Subject: Frame for a 2-inch racing quadcopter

Hello,

We sell parts to pilots who race small camera quadcopters over grass and car parks. They fit their own electronics, so we need a bare frame kit, 6,000 a year, with 95 mm between diagonally opposite motors and 2-inch (50.8 mm) propellers. Nothing may come within 1 mm of a propeller.

It must take these parts:
- motors 14 mm across, each on four M2 screws on a 9 mm circle, with a shaft end 4 mm across standing 1.5 mm below the base;
- boards up to 27 mm square on M2 holes 20 mm apart, stacked up to 20 mm high, with a setup button on top, 11 mm ahead of the stack's centre and 2.6 mm to the right;
- a 19 x 19 x 8 mm camera with a 12 mm lens and M2 side holes 2 mm behind its face, set anywhere from 25 to 45 degrees up;
- an upright video antenna with a 6 mm stem, whose signal must not be screened;
- a battery on a 12 mm strap, 1.2 mm thick.

Each motor pulls 1.5 N. Everything the pilot adds weighs 0.12 kg. The frame itself should stay under 18 g and ship assembled in our 110 x 85 x 40 mm box. Pilots must be able to reach the boards with one small hex key.

These things crash and get grabbed. We'd like the frame to take 50 N at any motor, on top, or up under the nose without breaking. It lives outdoors, in damp grass and sun.

We aim to pay 9 euros a kit, with tooling paid off over three years. The maker is a small moulding and machining shop. It has no dust extraction for carbon or glass fibre laminates, so it can't cut them, and one person does the assembly by hand.

Please tell us plainly where you fall short.

Regards,
Purchasing

# The design

**Flight loads are small, crash loads are not**

With 0.12 kg added to a frame of about 17 g, the aircraft weighs 0.137 kg x 9.81 = 1.3 N. Four motors pull 6 N. Flight asks little of the structure. The 50 N at a motor is 33 times one motor's thrust, and it decides the arms. The 18 g limit works against it.

**Fitting a 19 mm camera between the propellers**

A square layout puts the motors 67.2 mm apart both ways. The propeller's inner edge then lies 33.6 - 25.4 = 8.2 mm from the centreline, but half a camera with a wall beside it needs about 11 mm. The two collide unless the propellers run above the roof.

So I spread the motors sideways. The camera's wall reaches 10.9 mm from the middle, and a screw head adds 1.2 mm. With the propeller's 25.4 mm and 1 mm of air, half the track must be at least 38.5 mm. The 95 mm diagonal sets the other end: beyond 39.8 mm the front and rear propellers come within 1 mm of each other. I take 39 mm. The motors stand 78 mm apart across and 54.2 mm fore and aft, which leaves 3.4 mm between front and rear tips.

**Boards behind the camera, battery below**

A camera above the boards would need 3 + 20 + 19 = 42 mm with the plate, and the box is 40 mm high. The camera therefore goes in the nose, with the stack behind it, centred 3.5 mm behind the middle of the motors. The battery hangs under the plate on a strap through two 14 x 1.8 mm slots. One flat plate carries everything, and a light cover holds the camera and the antenna.

**Arms without carbon fibre**

Each arm is 9 mm wide and 3 mm thick. Its edges are chamfered 0.3 mm, so the section modulus is about 13.3 mm³. The narrow part of a front arm ends 28.5 mm from the motor. Thrust gives 1.5 x 28.5 / 13.3 = 3 MPa there, and 50 N gives 50 x 28.5 / 13.3 = 107 MPa.

Carbon and glass laminates are ruled out by the shop. I compare what is left:

- Polycarbonate yields at 62 MPa, so an arm gives way at about 29 N.
- Aluminium 3 mm thick makes a plate of about 20 g, which puts the frame over 18 g. At 2 mm, 6061 yields only at about 57 N, but the frame still weighs about 20 g.
- Phenolic laminate, at about 120 MPa, breaks near 56 N. The plate weighs about 10.5 g and does not conduct under the boards.

I choose phenolic laminate. Arms 5.6 mm wide would save over 1 g, but they would break near 35 N, and arms 8 mm wide would only just reach 50 N. The width costs some thrust, since 18 mm of every arm lies in the propeller's wash. Just behind the rear arms the plate is 22 mm wide, as at the posts, or their root radius would not fit. A plate loaded to 50 N at a front and at a rear motor has to confirm the strength, since stack holes weaken the rear roots. If an outside supplier cuts the outline with 5.6 mm arms from carbon laminate of about 500 MPa, an arm bears nearly 150 N. I recommend that for serious racing.

The plate is routed from sheet. Phenolic dust is harmful too, so the shop must first confirm that it can extract it; otherwise an outside supplier has to cut the plates. The tightest inside corners have a 0.9 mm radius, so a 1.5 mm cutter makes every window and slot. Eight windows beside a central spine save about 1 g. A blind recess at each motor, 4.5 mm across and 2 mm deep, clears the shaft end and leaves a 1 mm floor against dirt.

**One cover for camera, antenna and boards**

A second flat plate on posts would need separate holders for camera and antenna. A moulded cover does all of it in one piece. Printing costs as much for the last cover as for the first, while a mould is spread over 18,000 kits in three years. The price aim therefore decides for injection moulding.

The cover is polycarbonate: tough, and transparent to radio. Its wall is 1.2 mm, with 1 degree of draft on most walls. The sides are open below a shallow skirt, so 27 mm boards may stick out under it. The camera sits between two lugs 19.4 mm apart and is clamped by two M2 screws. The lens looks out through an upright oval, with a guard rib on each side standing more than 3 mm proud of the nose. At the tail a tube with a 6.5 mm bore holds the antenna upright. A 3 x 4.2 mm hole lies over the setup button.

The mould needs three slides: one for the nose, and one for each open side. The nose slide leaves a fine line across the roof.

**A separate base for the nose**

The nose is held from below by two screws into captive nuts. Their pockets must open upward, under the camera. In a one-piece cover the core pulls out downward, so such pockets would be trapped. I make the base of the nose a piece of its own, a polycarbonate bumper from a plain open-and-shut mould.

The cover's foot stands in a blind groove, 3.1 mm deep at the front, and is bonded to both walls with toughened epoxy. About 105 mm² of overlap at a cautious 2 MPa holds 210 N, which is an estimate still to be tested.

If the cover stays stiff under 50 N up at the front edge, cover and bumper pivot about the rear fixings. The two nose screws share 50 x 65.2 / 55 = 59 N, or 30 N each. If the cover gives, the bumper tips on its own rear edge, and each screw carries up to about 100 N.

**One screw length, two posts**

Six M2 x 7 button heads hold the frame, so one bought size and one key serve everywhere. Through the 3 mm plate they enter the posts by 4 mm; through the 1.8 mm ears of the cover they enter 5.2 mm. In the nose, 3 mm of plate, 2 mm of plastic and a 1.6 mm nut use 6.6 mm.

The posts are 6061 aluminium, 3.5 mm across and 19 mm long, turned, finely knurled for grip and anodised. The screws carry a nylon patch, because liquid thread lock cracks polycarbonate. Those that clamp plastic get 0.03 N m over the drag of the patch; those under the posts get 0.15 N m.

**Wires, assembly and service**

Motor wires run along the arms to the lowest board. The battery lead leaves between the posts, which stand 13.5 mm apart.

The posts are screwed to the plate first. The nuts are pressed into the bumper, and the bumper is screwed on. Then glue goes in the groove, the cover is lowered over the posts, and two screws close it. The frame is its own jig while the glue cures. To reach the boards, the pilot takes out the two top screws and the two nose screws and lifts off cover and bumper together.

**Against the brief**

- Motor diagonal: met, 95 mm.
- Propeller clearance of 1 mm: met. The tightest place is 1.5 mm, past camera screw heads 1.2 mm high. Taller heads use it up, so the kit's instructions must call for low ones.
- Box: met, 97 x 75 x 33 mm in 110 x 85 x 40 mm.
- Mass under 18 g: about 17 g by estimate, to be weighed.
- Thrust of 1.5 N: met, 3 MPa in the arm against a strength of about 120 MPa.
- 50 N at a motor: to be tested. I estimate 107 MPa in laminate that breaks at about 120 MPa, and stack holes weaken the rear roots.
- 50 N on the roof: to be tested. I estimate 36 MPa in plastic that yields at about 62 MPa.
- 50 N under the nose: to be tested.
- Motors: met, with four 2.2 mm holes on a 9 mm circle, and a 4.5 x 2 mm recess for the 4 x 1.5 mm shaft end.
- Strap: met, 12 x 1.2 mm in slots of 14 x 1.8 mm.
- Antenna: met, a 6 mm stem in a 6.5 mm bore. The frame's metal ends 22 mm above the plate, below the tube's mouth at about 28 mm, so it doesn't screen the signal.
- Boards: met, with over 23 mm free under the skirts for a 20 mm stack. The setup button is reachable.
- Camera tilt of 25 to 45 degrees: to be tested. I expect 22 to 52 degrees. No camera lies level in this nose, and one with its holes 3 mm behind its face gets only 30 to 45 degrees.
- Access with one hex key: met, four screws.
- Outdoor use: not met yet, because of the nuts; the rest is to be tested. The posts are anodised and the screws nickel plated, but the cut edges of phenolic laminate take up some water, and polycarbonate yellows in the sun unless its grade is stabilised. Cover and bumper are therefore moulded in a UV-stabilised grade, and the plate's cut edges are sealed with varnish, dried before assembly because its solvent can crack polycarbonate. The two nuts are only blackened steel, which rusts in damp grass; they must change to stainless or plated ones.
- 9 euros: not costed. Before release it needs prices for both moulds, spread over 18,000 kits, for all pieces and for one person's assembly time. Moulded plastics, a plain bumper mould, sheet routed flat and one screw size serve it.

design.py (build123d, millimetres) builds the pieces and their assembly, and ends with product, the parts list, where each made piece names the folder of its shop programs. Its other words: bodies: what moves as one, the first standing still; joins: how the copies of a body hold; order: each copy with the way it comes from, and how far; carries: the load of its use; yearly: how many are made in a year; spec: the ratings, loads, sizes and flows of such a product; tools: tool points with their payload; tolerances: datums, sizes and fits that matter, by piece.

FILE: design.py
"""Frame kit for a 2-inch FPV racing quadcopter, 95 mm between motors: plate, pod, bumper and two posts.

The nose points to -y. Plate, pod and bumper share their x and y; the heights of pod and bumper count from the plate's top face.
The kit is sold bare: it has seats for motors, boards, camera and battery strap, and no moving part of its own.
"""
from functools import cache
from math import acos, atan2, cos, degrees, hypot, radians, sin, tan

from build123d import *


SIDES = (1, -1)
DRAFT, SLOT_DRAFT, NOTCH_DRAFT = 1, 0.6, 4  # degrees: moulded walls, walls that fit, the bumper's notches

# Screws and nuts: M2 button heads in the form of ISO 7380, nuts to ISO 4032
THREAD, PITCH = 2, 0.4
SCREW_L = 7
HEAD_D, HEAD_H, HEAD_RIM, HEAD_TOP_D = 3.5, 1.2, 0.3, 2
HEX_KEY_AF, HEX_KEY_DEPTH = 1.3, 0.9
NUT_AF, NUT_H, NUT_CHAMFER = 4, 1.6, 0.25
HOLE_D = 2.2  # M2 clearance to ISO 273, fine
CLEAR_D = 2.4  # ISO 273 medium, in the ears and under the nuts
FIX_X, POST_Y, NUT_Y = 8.5, 24.5, -30.5  # the pod is screwed down by its two ears and by the two nuts of its bumper

# Plate; corners are (x, y, radius)
PLATE_T, PLATE_CHAMFER = 3, 0.3  # outline and strap slots are chamfered on both faces
MOTOR_X, MOTOR_Y = 39, 27.1  # 95 mm diagonal
FRONT_SWEEP, REAR_SWEEP = -29, 24  # the arms' angles to the cross axis
ARM_W = 9
MOTOR_PCD = 9  # seat of an 1103 to 1106 motor: 4 x M2 on a 9 mm circle
RECESS_D, RECESS_DEPTH = 4.5, 2  # clears the motor's shaft and clip
PAD_EDGE = [(-7, ARM_W / 2, 4), (-3.8, 6.4, 2.6), (0, 5, 4), (4.3, 6.6, 2.6), (6.8, 2.5, 6)]  # from the motor: along the arm, across it, radius
PAD_TIP, PAD_TIP_R = 10.9, 0.7
DECK_X, DECK_R = 14.2, 4  # half width between the arms
NECK_X, NECK_R = 9.8, 1.8  # half width ahead of the arms; the radius also serves behind them, where the plate is as wide as its lobes
LOBE_X, LOBE_R = 11, 2  # lobes round the pod's screws
REAR_LOBE = [(LOBE_X, 26.8, LOBE_R), (7, 26.8, LOBE_R), (5.6, 25.8, LOBE_R)]
FRONT_LOBE = [(LOBE_X, -33.4, LOBE_R), (LOBE_X, -29.6, LOBE_R), (NECK_X, -28, LOBE_R)]
STACK, STACK_Y = 20, 3.5  # board stack: 20 x 20 mm, M2
STRAP_X, STRAP_Y, STRAP_W, STRAP_L = 11.4, 3.3, 1.8, 14
WINDOW_MIRROR_Y = -4.1  # the front windows mirror the rear ones about this line
BIG_WINDOW = [(1.5, 11.2, 1), (5.3, 12.9, 1.5), (6.7, 20.4, 1), (1.5, 20.7, 1)]
SMALL_WINDOW = [(1, 0.5, 0.9), (2.7, 0.5, 0.9), (4, 3.2, 3), (4.6, 9, 0.9), (1.4, 7.2, 1.5)]

# Posts
POST_D, POST_L, POST_CHAMFER = 3.5, 19, 0.15
KNURL_DEPTH = 0.1  # a fine diamond knurl gives grip while the screws are tightened; like the threads, it is drawn plain
POST_TAP_DEPTH = 7  # full thread for 5.8 or more; the upper screws enter 5.2, or 5.6 at their longest
POST_DRILL_DEPTH = POST_TAP_DEPTH + 3 * PITCH
POST_DRILL_D, POST_MOUTH_D, DRILL_POINT = 1.6, 2.2, 118

# Pod: shell
WALL, EDGE_R, ROOT_R = 1.2, 0.5, 0.3
SPINE = [(-39.2, 0), (-39.05, 5.6), (-38.1, 11.5), (-36.3, 17.5), (-33.4, 22.7), (-29.5, 25.8), (-24, 27.6), (-15, 28.4), (0, 28.8), (17, 28.5), (36, 27.5)]  # y, z of the skin's middle line
CROWN_R = 55  # across nose and roof
PLAN_Z = 28  # the height at which the next sizes hold
POD_X = 10.7  # half width; leaves a 19 mm micro camera 19.4 between the lugs
SHOULDER_Y, SHOULDER_R = -13.4, 60
WAIST_X, WAIST_Y, WAIST_R = 7, 2.4, 50
TUBE_Y, TUBE_D, TUBE_BORE = 28.9, 8.5, 6.5
TUBE_NECK_Z = 27  # the bore is narrowest here, just under its mouth, and widens both ways
SEAM_Y, SEAM_R, SEAM_DEPTH = -24.4, 2, 0.04  # the line across the roof where the nose's slide ends
# Pod: camera pivot, M2. Nose and lens opening are built round a racing tilt of 35 degrees, and no camera lies level in them.
# A 19 x 19 x 8 micro camera with a 12 mm lens tilts 22 to 52 degrees with its side holes 2 behind its face, and 30 to 45 with them 3 behind.
LUG_Y, LUG_Z = -27.4, 15.6
LUG_R, LUG_ANGLE, LUG_FLANK = 2.15, 50, 7.7  # the lug is a rounded wedge, level below: its radius, its angle, and the length of its upper flank
LUG_TIP_Y, LUG_LOW_Z = LUG_Y + LUG_R / tan(radians(LUG_ANGLE / 2)), LUG_Z - LUG_R
# Pod: lower edge of cheeks, lugs and skirts; corners are (y, z, radius)
CHEEK_Y, STEP_Y = -33.3, 21.1  # the cheeks' rear edge at the foot; the skirts step down to the ears
LUG = [(-31.3, LUG_LOW_Z, 3), (LUG_TIP_Y, LUG_LOW_Z, LUG_R), (LUG_TIP_Y - LUG_FLANK * cos(radians(LUG_ANGLE)), LUG_LOW_Z + LUG_FLANK * sin(radians(LUG_ANGLE)), 1.2)]
SKIRT = [(CHEEK_Y, 5.6, 0), *LUG, (-26, 21.7, 4), (-17.5, 22.4, 6), (-12, 23.7, 12), (20.7, 24.3, 0.4)]
# Pod: nose
LENS_W, LENS_SIDE, LENS_Z0, LENS_Z1 = 13, 2, 12.8, 26.9  # lens opening: width, straight sides, lower and upper edge
LENS_Y0, LENS_Y1 = -37.8, -27.6  # where those two edges lie
LENS_RISE, LENS_FLARE = 35, 1.5  # degrees; the upper wall leans up so that it ends blunt
GUARD_X, GUARD_T, GUARD_R = 7.5, 1.2, 0.45
GUARD = [(-25.5, 26.5, 0), (-36, 26.3, 2.5), (-39.1, 20.9, 20), (-41.2, 13.6, 1.2), (-37, 9.3, 0), (-33, 19.5, 0)]
# Pod: roof
BUTTON_X, BUTTON_Y, BUTTON_W, BUTTON_L, BUTTON_R = -2.6, -7.5, 3, 4.2, 0.5
RIB_T, RIB_Z = 1.05, 26  # the rib's thickness and lower edge
EJECTOR_D, EJECTOR_YS = 3, (-12, 20)
MARKS, MARK_H = [(-6.9, -25.2, 4), (-6.2, -8.6, 3), (6.2, -8.6, 3), (3.5, 0.4, 4), (-3.1, 9.6, 2.5)], 0.1  # ejector pads under the roof: x, y, diameter
# Pod: ears
EAR_D, EAR_RIM, EAR_EDGE_R = 6.1, 1.1, 0.4
EAR_ROOT_X, EAR_FRONT_Y, EAR_REAR_Y = 3.6, 21.7, 30.2
EAR_ROOT_Z, EAR_TIP_Z, EAR_SEAT_Z = 22.4, 21.2, 20.8
SOCKET_BOSS_D, SOCKET_DEPTH = 6, 2.4
SOCKET_D, SOCKET_LEAD = POST_D + KNURL_DEPTH + 0.2, 0.3  # 0.2 clear of the raised knurl
# Pod: foot; it stands on the floor of a blind groove in the bumper, and is bonded to both walls
FOOT_Z, BOND = 2.5, 0.1  # the groove's floor, and the bond line on every side of the foot
FOOT_LEAD, FOOT_LEAD_ANGLE = 0.5, 35  # lead-in round the outside of the foot
KEY_X, KEY_W, KEY_H, KEYWAY_W = 4.1, 1.3, 0.3, 1.8
KEY_TIP_W, KEY_LEAD = 0.5, 1.4  # the keys taper at their lower ends

# Bumper
BUMPER_Y, BUMPER_X, BUMPER_H = -40.7, 12.35, 5.6
BUMPER_CORNER_R, BUMPER_EDGE_R = 1, 0.3
TAPER_Y = -34.3  # the sides draw in to the nut bosses from here
BOSS_AF = 6.35
BOSS_H = 3.7
POCKET_AF, POCKET_R, POCKET_LEAD, LEAD_ANGLE, NUT_SEAT_Z = NUT_AF + 0.1, 0.25, 0.2, 20, 2
# A crush rib on each flat grips an ISO 4032 M2 nut, 3.82 to 4 across, with 15 to 30 N in all; low ribs spare the boss's wall
CRUSH_AF, CRUSH_R, CRUSH_H, CRUSH_LEAD = 3.75, 0.25, 0.5, 0.5
SWEEP = [(-36.5, BUMPER_H, 8), (-31.5, BOSS_H, 4)]  # the top sweeps down to the nut bosses
BACK_T, BACK_H, BACK_R = 1.3, 4.8, 0.6  # the groove's inner wall, lower than the rim
BACK_LEAD, BACK_LEAD_H = 0.4, 0.6  # the ramp on it that leads the foot in
CORING_X, CORING_Y, CORING_W, CORING_L, CORING_Z = 7.6, -35, 2.1, 2.2, 3.4  # pockets in the underside keep the walls even
SEAT_Y, SKID_Z = -32.6, 1.1  # ahead of the screws the underside rises
NOTCH_PITCH, NOTCH_W, NOTCH_Z, NOTCH_R = 7.8, 1.7, 2.4, 0.25
NOTCH_SLOPE = 40  # degrees; the notches run out in the underside, and leave the groove's floor whole

PLATE_Z = HEAD_H  # the frame stands on its four lower screw heads
DECK_Z = PLATE_Z + PLATE_T
FIX_POINTS = [(side * FIX_X, y) for y in (POST_Y, NUT_Y) for side in SIDES]
STACK_POINTS = [(side * STACK / 2, STACK_Y + end * STACK / 2) for end in SIDES for side in SIDES]
MOTORS = [(side * MOTOR_X, y, sweep if side > 0 else 180 - sweep) for y, sweep in ((-MOTOR_Y, FRONT_SWEEP), (MOTOR_Y, REAR_SWEEP)) for side in SIDES]
MOTOR_HOLES = [(x + MOTOR_PCD / 2 * cos(radians(way + a)), y + MOTOR_PCD / 2 * sin(radians(way + a))) for x, y, way in MOTORS for a in (45, 135, 225, 315)]
NOTCH_XS = (-NOTCH_PITCH, 0, NOTCH_PITCH)
NUT_POINTS = [(side * FIX_X, NUT_Y) for side in SIDES]
SLOPE = tan(radians(DRAFT))
POD_TOP = PLAN_Z + 2  # clear above the roof
STANDING, HANGING = (Align.CENTER, Align.CENTER, Align.MIN), (Align.CENTER, Align.CENTER, Align.MAX)


def rounded(corners):
    """A face from corners (u, v, radius)."""
    with BuildSketch() as sketch:
        with BuildLine():
            FilletPolyline(*[(u, v) for u, v, _ in corners], radius=[r for _, _, r in corners], close=True)
        make_face()
    face = sketch.face()
    return face if face.normal_at().Z > 0 else -face


def drafted(plan, height, angle=DRAFT):
    """A level face drawn up by height; its walls lean in by angle."""
    with BuildPart() as block:
        extrude(plan, height, dir=(0, 0, 1))
        draft(block.faces().sort_by(Axis.Z)[1:-1], Plane.XY.offset(plan.center().Z), angle)
    return block.part


def tangent_angle(point, centre, radius, way):
    """The angle at which a line from point touches a circle; way 1 is anticlockwise from the point."""
    dx, dy = point[0] - centre[0], point[1] - centre[1]
    return degrees(atan2(dy, dx) + way * acos(radius / hypot(dx, dy)))


# Plate

def arm_corners(motor_y, sweep, first, last):
    """Corners round one arm and its pad, from the root (x, radius) of its front edge to that of its rear edge."""
    c, s = cos(radians(sweep)), sin(radians(sweep))

    def root(x, radius, across):
        return (x - MOTOR_X + across * s) / c, across, radius

    corners = [root(*first, -ARM_W / 2), *[(u, -v, r) for u, v, r in PAD_EDGE], (PAD_TIP, 0, PAD_TIP_R), *reversed(PAD_EDGE), root(*last, ARM_W / 2)]
    return [(MOTOR_X + u * c - v * s, motor_y + u * s + v * c, r) for u, v, r in corners]


@cache
def plate_outline():
    front_arm = arm_corners(-MOTOR_Y, FRONT_SWEEP, (NECK_X, NECK_R), (DECK_X, DECK_R))
    rear_arm = arm_corners(MOTOR_Y, REAR_SWEEP, (DECK_X, DECK_R), (LOBE_X, NECK_R))
    half = FRONT_LOBE + front_arm + rear_arm + REAR_LOBE
    return rounded(half + [(-x, y, r) for x, y, r in reversed(half)])


def four_windows(window):
    """A window's corners on both sides of the spine, rear and front."""
    return [[(side * x, WINDOW_MIRROR_Y + end * (y - WINDOW_MIRROR_Y), r) for x, y, r in window] for end in SIDES for side in SIDES]


def strap_slots():
    with BuildSketch() as slots:
        with Locations(*[(side * STRAP_X, STRAP_Y) for side in SIDES]):
            SlotOverall(STRAP_L, STRAP_W, rotation=90)
    return slots.faces()


def make_plate():
    outline, slots = plate_outline(), strap_slots()
    windows = [rounded(corners) for corners in four_windows(BIG_WINDOW) + four_windows(SMALL_WINDOW)]
    with BuildPart() as plate:
        extrude(outline, PLATE_T)
        extrude(slots, PLATE_T, mode=Mode.SUBTRACT)
        levels = plate.edges().group_by(Axis.Z)
        chamfer(levels[0] + levels[-1], PLATE_CHAMFER)
        extrude(windows, PLATE_T, mode=Mode.SUBTRACT)
        with Locations(Plane.XY.offset(PLATE_T)):
            with Locations(*MOTOR_HOLES, *STACK_POINTS, *FIX_POINTS):
                Hole(HOLE_D / 2)
            with Locations(*[(x, y) for x, y, _ in MOTORS]):
                Hole(RECESS_D / 2, RECESS_DEPTH)
    return plate.part


# Pod

def sag(x):
    """How far the crowned face has fallen at x."""
    return x * x / (2 * CROWN_R)


def half_width(z):
    """The outer face of a cheek at height z."""
    return POD_X + (PLAN_Z - z) * SLOPE


@cache
def spine():
    return Edge.make_spline([Vector(0, y, z) for y, z in SPINE], tangents=[Vector(0, SLOPE, 1), Vector(0, *SPINE[-1]) - Vector(0, *SPINE[-2])])


@cache
def nose_y(z):
    """The middle of the nose's outer face at height z."""
    return spine().intersect(Plane.XY.offset(z)).vertex().Y


def on_foot(x, z):
    """A place on the foot's front face."""
    return x, nose_y(FOOT_Z) + sag(x), z


def side_profile(x, depth, stations=32):
    """The section at x of all that lies deeper than depth under nose and roof."""
    steps = [k / stations for k in range(stations + 1)]
    points = [spine() @ t + (spine() % t).cross(Vector(1, 0, 0)) * (depth + sag(x)) + Vector(x, 0, 0) for t in steps]
    first, last = points[0], points[-1]
    curve = Edge.make_spline(points, tangents=[(spine() % t) * spine().length for t in (0, 1)], parameters=steps, scale=False)
    return Face(Wire([curve, *Wire.make_polygon([last, (x, last.Y, first.Z), first], close=False).edges()]))


def pod_plan(inset):
    """The pod's plan at the plate's level, drawn in by inset."""
    grow = PLAN_Z * SLOPE - inset
    waist, radius = (WAIST_X + grow, WAIST_Y), TUBE_D / 2 + grow
    turn = tangent_angle(waist, (0, TUBE_Y), radius, 1)
    with BuildSketch() as plan:
        with BuildLine():
            tail = CenterArc((0, TUBE_Y), radius, turn, 90 - turn)
            FilletPolyline((POD_X + grow, BUMPER_Y), (POD_X + grow, SHOULDER_Y), waist, tail @ 0, radius=[SHOULDER_R + grow, WAIST_R - grow])
            Line((0, BUMPER_Y), (POD_X + grow, BUMPER_Y))
            mirror(about=Plane.YZ)
        make_face()
    return plan.face()


@cache
def pod_body(depth):
    """All that lies deeper than depth under the pod's skin: the skin itself at 0, the room inside at WALL."""
    profiles, plan = [side_profile(x, depth) for x in (-BUMPER_X, 0, BUMPER_X)], pod_plan(depth)
    with BuildPart() as body:
        loft(profiles)
        extrude(plan, POD_TOP, dir=(0, 0, 1), taper=DRAFT, mode=Mode.INTERSECT)
    return body.part


def under_skirt(reach):
    """The side view of all that lies under cheeks and skirts, out to reach behind and below."""
    return rounded([(CHEEK_Y, -reach, 0), *SKIRT, (STEP_Y, POST_L, 0), (reach, POST_L, 0), (reach, -reach, 0)])


def side_opening():
    """What is open in the side view: the room under the skirts, and the hole in the camera's lug."""
    below = under_skirt(SPINE[-1][0])
    with BuildSketch() as opening:
        add(below)
        with Locations((LUG_Y, LUG_Z)):
            Circle(HOLE_D / 2)
    return Plane.YZ * opening.sketch


def lens_section(y):
    """The lens opening at y: a half round below, a half ellipse above."""
    r, low = LENS_W / 2 + (LENS_Y0 - y) * tan(radians(LENS_FLARE)), LENS_Z0 + LENS_W / 2
    high = LENS_Z1 + (LENS_Y1 - y) * tan(radians(LENS_RISE)) - low - LENS_SIDE
    with BuildSketch(Plane.XZ.offset(-y)) as section:
        with BuildLine():
            CenterArc((0, low), r, 180, 180)
            Line((r, low), (r, low + LENS_SIDE))
            EllipticalCenterArc((0, low + LENS_SIDE), r, high, start_angle=0, arc_size=180)
            Line((-r, low + LENS_SIDE), (-r, low))
        make_face()
    return section.sketch.face()


def lens_opening():
    sections = [lens_section(y) for y in (BUMPER_Y, SEAM_Y)]
    with BuildPart() as opening:
        loft(sections, ruled=True)
    return opening.part


def guard_rib():
    """One of the ribs beside the lens, about x = 0; it thins toward the front."""
    profile = Plane.YZ * rounded(GUARD)
    front = BUMPER_Y - GUARD_T
    thin, thick = (GUARD_T / 2 + (y - CHEEK_Y) * tan(radians(SLOT_DRAFT)) for y in (front, SEAM_Y))
    buried = [(Vector(0, *GUARD[-1][:2]) + Vector(0, *GUARD[k][:2])) / 2 for k in (0, -2)]
    with BuildPart() as rib:
        extrude(profile, GUARD_T, both=True)
        with BuildSketch():
            Polygon((thin, front), (thick, SEAM_Y), (-thick, SEAM_Y), (-thin, front), align=None)
        extrude(amount=PLAN_Z, mode=Mode.INTERSECT)
        flanks = rib.faces().sort_by(SortBy.AREA)[-2:]
        fillet([e for flank in flanks for e in flank.edges() if all((e.center() - b).length > GUARD_T for b in buried)], GUARD_R)
    return rib.part


def ear_plan(inset):
    """The ear on the +x side, drawn in by inset."""
    ends, r = [(EAR_ROOT_X, EAR_FRONT_Y + inset), (EAR_ROOT_X, EAR_REAR_Y - inset / cos(radians(30)))], EAR_D / 2 - inset
    start, stop = (tangent_angle(end, (FIX_X, POST_Y), r, way) % 360 for way, end in zip(SIDES, ends))
    with BuildSketch() as plan:
        with BuildLine():
            tip = CenterArc((FIX_X, POST_Y), r, start, (stop - start) % 360)
            Polyline(tip @ 1, ends[1], ends[0], tip @ 0)
        make_face()
    return plan.face()


def ear():
    """The ear on the +x side: a sloping rim round the screw's seat."""
    outer, inner = Pos(0, 0, POST_L) * ear_plan(0), Pos(0, 0, EAR_SEAT_Z) * ear_plan(EAR_RIM)
    tip_x = FIX_X + EAR_D / 2
    with BuildPart() as part:
        extrude(outer, PLAN_Z - POST_L, dir=(0, 0, 1), taper=DRAFT)
        split(bisect_by=Plane((tip_x, 0, EAR_TIP_Z), z_dir=(EAR_ROOT_Z - EAR_TIP_Z, 0, tip_x - EAR_ROOT_X)), keep=Keep.BOTTOM)
        fillet(part.faces().sort_by(Axis.Z)[-1].edges().sort_by(Axis.X)[1:], EAR_EDGE_R)
        extrude(inner, PLAN_Z - POST_L, dir=(0, 0, 1), mode=Mode.SUBTRACT)
        with Locations((FIX_X, POST_Y, POST_L)):
            Cylinder(CLEAR_D / 2, PLAN_Z - POST_L, align=STANDING, mode=Mode.SUBTRACT)
    return part.part


def post_socket():
    """The collar that hangs under an ear and takes the post's top."""
    with BuildPart() as part:
        Cone(SOCKET_BOSS_D / 2 - SOCKET_DEPTH * SLOPE, SOCKET_BOSS_D / 2, SOCKET_DEPTH, align=HANGING)
        Cone(SOCKET_D / 2 + SOCKET_DEPTH * SLOPE, SOCKET_D / 2, SOCKET_DEPTH, align=HANGING, mode=Mode.SUBTRACT)
        chamfer(part.faces().sort_by(Axis.Z)[0].inner_wires()[0].edges(), SOCKET_LEAD)
    return part.part


def crowned(apex_y, half, rear_y, radius):
    """A plan that is closed in front by the nose's arc, with rounded front corners."""
    with BuildSketch() as plan:
        with BuildLine():
            front = ThreePointArc((-half, apex_y + sag(half)), (0, apex_y), (half, apex_y + sag(half)))
            Polyline(front @ 1, (half, rear_y), (-half, rear_y), front @ 0)
        make_face()
        fillet(plan.vertices().group_by(Axis.Y)[0], radius)
    return plan.face()


def foot_key():
    """One of the keys that centre the foot in the bumper, about the middle of its lower end."""
    half = [(KEY_TIP_W / 2, 0), (KEY_W / 2, KEY_LEAD), (KEY_W / 2, BUMPER_H - FOOT_Z)]
    with BuildPart() as key:
        with BuildSketch(Plane.XZ):
            Polygon(*half, *[(-x, z) for x, z in reversed(half)], align=None)
        extrude(amount=KEY_H, both=True)
    return key.part


def foot_lead():
    """What is cut from the foot: all under the groove's floor, and a lead-in round its outside."""
    sole = crowned(nose_y(FOOT_Z) + FOOT_LEAD, half_width(FOOT_Z) - FOOT_LEAD, CHEEK_Y - FOOT_LEAD, ROOT_R)
    flare = drafted(Pos(0, 0, FOOT_Z) * sole, BUMPER_H - FOOT_Z, -FOOT_LEAD_ANGLE)
    with BuildPart() as waste:
        with Locations((0, 0, FOOT_Z + 2 * KEY_LEAD)):
            Box(2 * BUMPER_X, -2 * BUMPER_Y, 2 * BUMPER_H, align=HANGING)
        add(flare, mode=Mode.SUBTRACT)
    return waste.part


def roof_fittings():
    """The rib under the roof with its two ejector bosses, and the wall of the antenna tube."""
    mid_wall, rib = pod_body(WALL / 2), drafted(Face.make_rect(RIB_T, TUBE_Y - LENS_Y1), POD_TOP - RIB_Z, -DRAFT)
    tube_r = TUBE_BORE / 2 + WALL
    with BuildPart() as inside:
        with Locations((0, (LENS_Y1 + TUBE_Y) / 2, RIB_Z)):
            add(rib)
        with Locations(*[(0, y, RIB_Z) for y in EJECTOR_YS]):
            Cone(EJECTOR_D / 2, EJECTOR_D / 2 + (POD_TOP - RIB_Z) * SLOPE, POD_TOP - RIB_Z, align=STANDING)
        with Locations((0, TUBE_Y, POST_L)):
            Cone(tube_r, tube_r + (POD_TOP - POST_L) * SLOPE, POD_TOP - POST_L, align=STANDING)
        add(mid_wall, mode=Mode.INTERSECT)
    return inside.part


def ejector_pads():
    """The round pads under the roof on which the ejector pins push."""
    mid_wall, below = pod_body(WALL / 2), pod_body(WALL + MARK_H)
    with BuildPart() as pads:
        for x, y, diameter in MARKS:
            with Locations((x, y, POST_L)):
                Cylinder(diameter / 2, POD_TOP - POST_L, align=STANDING)
        add(mid_wall, mode=Mode.INTERSECT)
        add(below, mode=Mode.SUBTRACT)
    return pads.part


def antenna_bore():
    """The antenna's bore, about its axis."""
    lean = tan(radians(SLOT_DRAFT))
    with BuildPart() as bore:
        with BuildSketch(Plane.XZ):
            Polygon((0, POD_TOP), (0, POST_L), *[(TUBE_BORE / 2 + abs(z - TUBE_NECK_Z) * lean, z) for z in (POST_L, TUBE_NECK_Z, POD_TOP)], align=None)
        revolve(axis=Axis.Z)
    return bore.part


def roof_seam():
    """A fine, round-bottomed line across the roof, just behind the nose slide."""
    at = spine().param_at_point(spine().intersect(Plane.XZ.offset(-SEAM_Y - SEAM_R / 4)).vertex())
    out = Vector(1, 0, 0).cross(spine() % at)
    with BuildPart() as seam:
        with BuildLine():
            path = ThreePointArc(*[spine() @ at + Vector(x, 0, 0) + out * (SEAM_R - SEAM_DEPTH - sag(x)) for x in (-POD_X, 0, POD_X)])
        with BuildSketch(Plane(path @ 0, x_dir=spine() % at, z_dir=path % 0)):
            Circle(SEAM_R)
        sweep()
    return seam.part


def blended(depth, radius):
    """The body at that depth, with the edges between roof and sides rounded."""
    body = pod_body(depth)
    crest = body.faces().filter_by(GeomType.BSPLINE).sort_by(SortBy.AREA)[-1]
    return body.fillet(radius, crest.edges().sort_by(Axis.Z)[1:])


@cache
def make_pod():
    skin, room, fittings, seam = blended(0, EDGE_R), blended(WALL, ROOT_R), roof_fittings(), roof_seam()
    opening, lens, guard, right_ear, socket = side_opening(), lens_opening(), guard_rib(), ear(), post_socket()
    pads, key, lead, bore = ejector_pads(), foot_key(), foot_lead(), antenna_bore()
    with BuildPart() as pod:
        # Skin, with the guard ribs and the ears blended in
        add(skin)
        with Locations(*[(side * GUARD_X, 0) for side in SIDES]):
            add(guard)
        fillet(pod.edges(Select.NEW), ROOT_R)
        add([right_ear, right_ear.mirror(Plane.YZ)])
        fillet([edge for edge in pod.edges(Select.NEW) if edge.center().Z > POST_L + ROOT_R / 2], ROOT_R)
        add(seam, mode=Mode.SUBTRACT)
        # Shell, open at the sides and for the lens
        add(room, mode=Mode.SUBTRACT)
        add(fittings)
        add(pads)
        extrude(opening, BUMPER_X, both=True, mode=Mode.SUBTRACT)
        add(lens, mode=Mode.SUBTRACT)
        with Locations(*[(side * FIX_X, POST_Y, POST_L) for side in SIDES]):
            add(socket)
        # Foot, with two keys and a lead-in
        with Locations(*[on_foot(side * KEY_X, FOOT_Z) for side in SIDES]):
            add(key)
        add(lead, mode=Mode.SUBTRACT)
        # The antenna's bore, and the small opening in the roof
        with Locations((0, TUBE_Y)):
            add(bore, mode=Mode.SUBTRACT)
        with BuildSketch(Plane.XY.offset(POD_TOP)):
            with Locations((BUTTON_X, BUTTON_Y)):
                RectangleRounded(BUTTON_W, BUTTON_L, BUTTON_R)
        extrude(amount=RIB_Z - POD_TOP, taper=DRAFT, mode=Mode.SUBTRACT)
    return pod.part


# Bumper

def bumper_plan():
    half, corner = BOSS_AF / 2, BOSS_AF / 2 * tan(radians(30))
    back_y, inner_x = nose_y(BACK_H) + WALL + BOND + BACK_T, FIX_X - half
    boss = [(BUMPER_X, TAPER_Y), (FIX_X + half, NUT_Y + corner), (FIX_X, NUT_Y + 2 * corner), (inner_x, NUT_Y + corner)]
    with BuildSketch() as plan:
        with BuildLine():
            front = ThreePointArc((-BUMPER_X, BUMPER_Y + sag(BUMPER_X)), (0, BUMPER_Y), (BUMPER_X, BUMPER_Y + sag(BUMPER_X)))
            back = ThreePointArc((-inner_x, back_y + sag(inner_x)), (0, back_y), (inner_x, back_y + sag(inner_x)))
            Polyline(front @ 1, *boss, back @ 1)
            Polyline(front @ 0, *[(-x, y) for x, y in boss], back @ 0)
        make_face()
        fillet(plan.vertices(), BUMPER_CORNER_R)
    return plan.face()


def under_bumper(reach):
    """The side view of all that lies under the bumper, out to reach."""
    front, rear = BUMPER_Y - reach, NUT_Y + reach
    rise = SKID_Z * (SEAT_Y - front) / (SEAT_Y - BUMPER_Y)
    return Plane.YZ * rounded([(rear, 0, 0), (SEAT_Y, 0, 0), (front, rise, 0), (front, -reach, 0), (rear, -reach, 0)])


def foot_groove():
    """The blind groove for the pod's nose wall, cheeks and keys. Its floor ties the front wall to the rest of the bumper."""
    floor, depth = Pos(0, 0, FOOT_Z), BUMPER_H + 1 - FOOT_Z
    outer = crowned(nose_y(FOOT_Z) - BOND, half_width(FOOT_Z) + BOND, CHEEK_Y + BOND, EDGE_R)
    inner = crowned(nose_y(FOOT_Z) + WALL + BOND, half_width(FOOT_Z) - WALL - BOND, NUT_Y, BACK_R)
    room, back = drafted(floor * outer, depth, -SLOT_DRAFT), drafted(floor * inner, BACK_H - FOOT_Z, SLOT_DRAFT)
    keyway = drafted(Face.make_rect(KEYWAY_W, 2 * (KEY_H + BOND)), depth, -SLOT_DRAFT)
    with BuildPart() as wall:
        add(back)
        top = wall.faces().sort_by(Axis.Z)[-1]
        chamfer(top.edges().sort_by(Axis.Y)[:-1], BACK_LEAD, BACK_LEAD_H, reference=top)
    with BuildPart() as groove:
        add(room)
        add(wall.part, mode=Mode.SUBTRACT)
        with Locations(*[on_foot(side * KEY_X, FOOT_Z) for side in SIDES]):
            add(keyway)
    return groove.part


def notches():
    """The three notches in the front's lower edge; their roofs slope down to the rear."""
    fall, lean = tan(radians(NOTCH_SLOPE)), tan(radians(NOTCH_DRAFT))
    with BuildPart() as notch:
        for y in (-1, NOTCH_Z / fall):
            with BuildSketch(Plane.XZ.offset(-y)) as section:
                top, foot = NOTCH_Z - y * fall, NOTCH_W / 2 + (NOTCH_Z + 1) * lean
                half = foot - (top + 1) * lean
                Polygon((foot, -1), (half, top), (-half, top), (-foot, -1), align=None)
                fillet(section.vertices().group_by(Axis.Y)[-1], NOTCH_R)
        loft(ruled=True)
    with BuildPart() as row:
        with Locations(*[(x, BUMPER_Y + sag(x)) for x in NOTCH_XS]):
            add(notch.part)
    return row.part


def nut_pocket():
    """The room for a nut, about the middle of its seat, with a lead-in and six half-round crush ribs.

    The ribs are drawn as moulded; the nut rides down their pointed tops and flattens them."""
    with BuildSketch() as plan:
        RegularPolygon(POCKET_AF / 2, 6, major_radius=False, rotation=30)
        fillet(plan.vertices(), POCKET_R)
    depth, mouth = BACK_H - NUT_SEAT_Z, BOSS_H - POCKET_LEAD - NUT_SEAT_Z
    room, lead = drafted(plan.face(), depth, -DRAFT), drafted(Pos(0, 0, mouth) * plan.face(), depth - mouth, -LEAD_ANGLE)
    with BuildPart() as pocket:
        add([room, lead])
        with PolarLocations(CRUSH_AF / 2 + CRUSH_R, 6):
            Cylinder(CRUSH_R, CRUSH_H, align=STANDING, mode=Mode.SUBTRACT)
            with Locations((0, 0, CRUSH_H)):
                Cone(CRUSH_R, 0, CRUSH_LEAD, align=STANDING, mode=Mode.SUBTRACT)
    return pocket.part


@cache
def make_bumper():
    block, underside = drafted(bumper_plan(), BUMPER_H + 1), under_bumper(BUMPER_X)
    groove, notch_row, pocket = foot_groove(), notches(), nut_pocket()
    coring = drafted(RectangleRounded(CORING_W, CORING_L, EDGE_R).face(), CORING_Z)
    above = Plane.YZ * rounded([(BUMPER_Y - 1, BUMPER_H, 0), *SWEEP, (0, BOSS_H, 0), (0, 2 * BUMPER_H, 0), (BUMPER_Y - 1, 2 * BUMPER_H, 0)])
    with BuildPart() as bumper:
        add(block)
        extrude(above, 2 * BUMPER_X, both=True, mode=Mode.SUBTRACT)
        walls = [face for face in bumper.faces() if abs(face.normal_at().Z) < 2 * SLOPE]
        fillet([edge for wall in walls for edge in wall.edges() if edge.bounding_box().min.Z > NUT_SEAT_Z], BUMPER_EDGE_R)
        extrude(underside, 2 * BUMPER_X, both=True, mode=Mode.SUBTRACT)
        add(groove, mode=Mode.SUBTRACT)
        add(notch_row, mode=Mode.SUBTRACT)
        with Locations(*[(side * CORING_X, CORING_Y) for side in SIDES]):
            add(coring, mode=Mode.SUBTRACT)
        with Locations(*[(x, y, NUT_SEAT_Z) for x, y in NUT_POINTS]):
            add(pocket, mode=Mode.SUBTRACT)
            Hole(CLEAR_D / 2)
    return bumper.part


# Post and fasteners

def make_post():
    point = POST_DRILL_D / 2 / tan(radians(DRILL_POINT / 2))
    with BuildPart() as post:
        Cylinder(POST_D / 2, POST_L, align=STANDING)
        chamfer(post.edges().filter_by(GeomType.CIRCLE), POST_CHAMFER)
        # A tapped hole in each end
        with BuildSketch(Plane.XZ):
            Polygon((0, 0), (POST_MOUTH_D / 2, 0), (THREAD / 2, (POST_MOUTH_D - THREAD) / 2), (THREAD / 2, POST_TAP_DEPTH),
                    (POST_DRILL_D / 2, POST_TAP_DEPTH), (POST_DRILL_D / 2, POST_DRILL_DEPTH), (0, POST_DRILL_DEPTH + point), align=None)
            mirror(about=Plane.XZ.offset(-POST_L / 2))
        revolve(axis=Axis.Z, mode=Mode.SUBTRACT)
    return post.part


def make_screw():
    with BuildPart() as screw:
        with BuildSketch(Plane.XZ):
            with BuildLine():
                Polyline((HEAD_TOP_D / 2, HEAD_H), (0, HEAD_H), (0, -SCREW_L), (THREAD / 2 - PITCH / 2, -SCREW_L), (THREAD / 2, PITCH / 2 - SCREW_L),
                         (THREAD / 2, 0), (HEAD_D / 2, 0), (HEAD_D / 2, HEAD_RIM))
                RadiusArc((HEAD_D / 2, HEAD_RIM), (HEAD_TOP_D / 2, HEAD_H), -HEAD_D / 2)
            make_face()
        revolve(axis=Axis.Z)
        with BuildSketch(Plane.XY.offset(HEAD_H)):
            RegularPolygon(HEX_KEY_AF / 2, 6, major_radius=False)
        extrude(amount=-HEX_KEY_DEPTH, mode=Mode.SUBTRACT)
    return screw.part


def make_nut():
    with BuildPart() as nut:
        Cylinder(NUT_AF / 2 + 1.5 * NUT_CHAMFER, NUT_H, align=STANDING)
        chamfer(nut.edges().filter_by(GeomType.CIRCLE), NUT_CHAMFER)
        with BuildSketch():
            RegularPolygon(NUT_AF / 2, 6, major_radius=False)
            Circle(THREAD / 2, mode=Mode.SUBTRACT)
        extrude(amount=NUT_H, mode=Mode.INTERSECT)
    return nut.part


if __name__ == "__main__":
    post, screw, nut = make_post(), make_screw(), make_nut()
    assembly = Compound(children=[
        Location((0, 0, PLATE_Z)) * make_plate(),  # Plate-1
        Location((0, 0, DECK_Z)) * make_pod(),  # Pod-1
        Location((0, 0, DECK_Z)) * make_bumper(),  # Bumper-1
        *[Location((side * FIX_X, POST_Y, DECK_Z)) * post for side in SIDES],  # Post
        *[Location((x, y, DECK_Z + NUT_SEAT_Z), 30) * nut for x, y in NUT_POINTS],  # Nut
        *[Location((x, y, PLATE_Z), (180, 0, 0)) * screw for x, y in FIX_POINTS],  # Screw
        *[Location((side * FIX_X, POST_Y, DECK_Z + EAR_SEAT_Z)) * screw for side in SIDES],  # Screw
    ])

THRUST, PAYLOAD = 1.5, 0.12

product = {
    "name": "2-inch FPV racing quadcopter frame kit, 95 mm",
    "yearly": 6000,
    "pieces": {
        # The plate's cut edges are sealed with varnish, dried before assembly; pod and bumper are moulded in a UV-stabilised grade
        "Plate": {"folder": "plate", "material": "phenolic laminate", "finish": "#303134 plastic"},
        "Pod": {"folder": "pod", "material": "PC", "finish": "white plastic"},
        "Bumper": {"folder": "bumper", "material": "PC", "finish": "white plastic"},
        "Post": {"folder": "post", "material": "aluminium 6061-T6", "finish": "black anodised"},
        # A nylon patch locks the screws, since liquid thread lock cracks polycarbonate
        "Screw": {"bought": f"button head socket screw M2 x {SCREW_L}, steel 10.9, black nickel, with nylon locking patch", "material": "steel", "finish": "blackened steel",
                  "threads": [{"male": True, "d": THREAD, "pitch": PITCH, "from": [0, 0, 0], "to": [0, 0, -SCREW_L]}]},
        "Nut": {"bought": "ISO4032 M2", "finish": "blackened steel"},
    },
    "bodies": {"frame": ["Plate-1"]},
    # Toughened epoxy bonds the foot in shear to both walls of its groove, and cures with the frame screwed up.
    # Pod, bumper and nuts are then one unit, which lifts off when the two ear screws and the two nose screws are out
    "joins": [["Pod-1", "Bumper-1", "glue"], ["Nut-1", "Bumper-1", "press"], ["Nut-2", "Bumper-1", "press"]],
    # The screws under the posts get 0.15 N m; those that clamp polycarbonate get 0.03 N m over the drag of their patch
    "order": [
        {"put": ["Plate-1"]},
        {"put": ["Post-1", "Post-2"], "from": [0, 0, 1], "travel": 10},
        {"put": ["Screw-1", "Screw-2"], "from": [0, 0, -1], "travel": 10},
        {"group": "nose", "steps": [{"put": ["Bumper-1"]}, {"put": ["Nut-1", "Nut-2"], "from": [0, 0, 1], "travel": 10}]},
        {"put": ["@nose"], "from": [0, 0, 1], "travel": 10},
        {"put": ["Screw-3", "Screw-4"], "from": [0, 0, -1], "travel": 10},
        {"put": ["Pod-1"], "from": [0, 0, 1], "travel": 20},
        {"put": ["Screw-5", "Screw-6"], "from": [0, 0, 1], "travel": 15},
    ],
    "carries": [{"on": ["Plate-1"], "newtons": round(PAYLOAD * 9.81, 1)}],
    "tools": [{"on": "Plate-1", "at": [0, STACK_Y, DECK_Z], "payload_kg": PAYLOAD}],  # the frame has no tool: its payload sits round the middle of the stack
    "tolerances": {"Plate": {"general": "ISO 2768-fH", "datums": [[0, 0, 0], [*STACK_POINTS[0], PLATE_T / 2], [*STACK_POINTS[-1], PLATE_T / 2]],
                             "features": [{"at": [x, y, PLATE_T / 2], "position": 0.1} for x, y in FIX_POINTS]}},
    "spec": {
        "size": [97, 75, 33],
        "grams": 17,
        "mates": [["Plate-1", f"holes {STACK}"], ["Plate-1", f"PCD {MOTOR_PCD}"]],
        "loads": [{"on": "Plate-1", "newtons": THRUST, "way": [0, 0, 1], "at": [x, y, DECK_Z]} for x, y, _ in MOTORS],
        "use": "outdoor",
    },
}
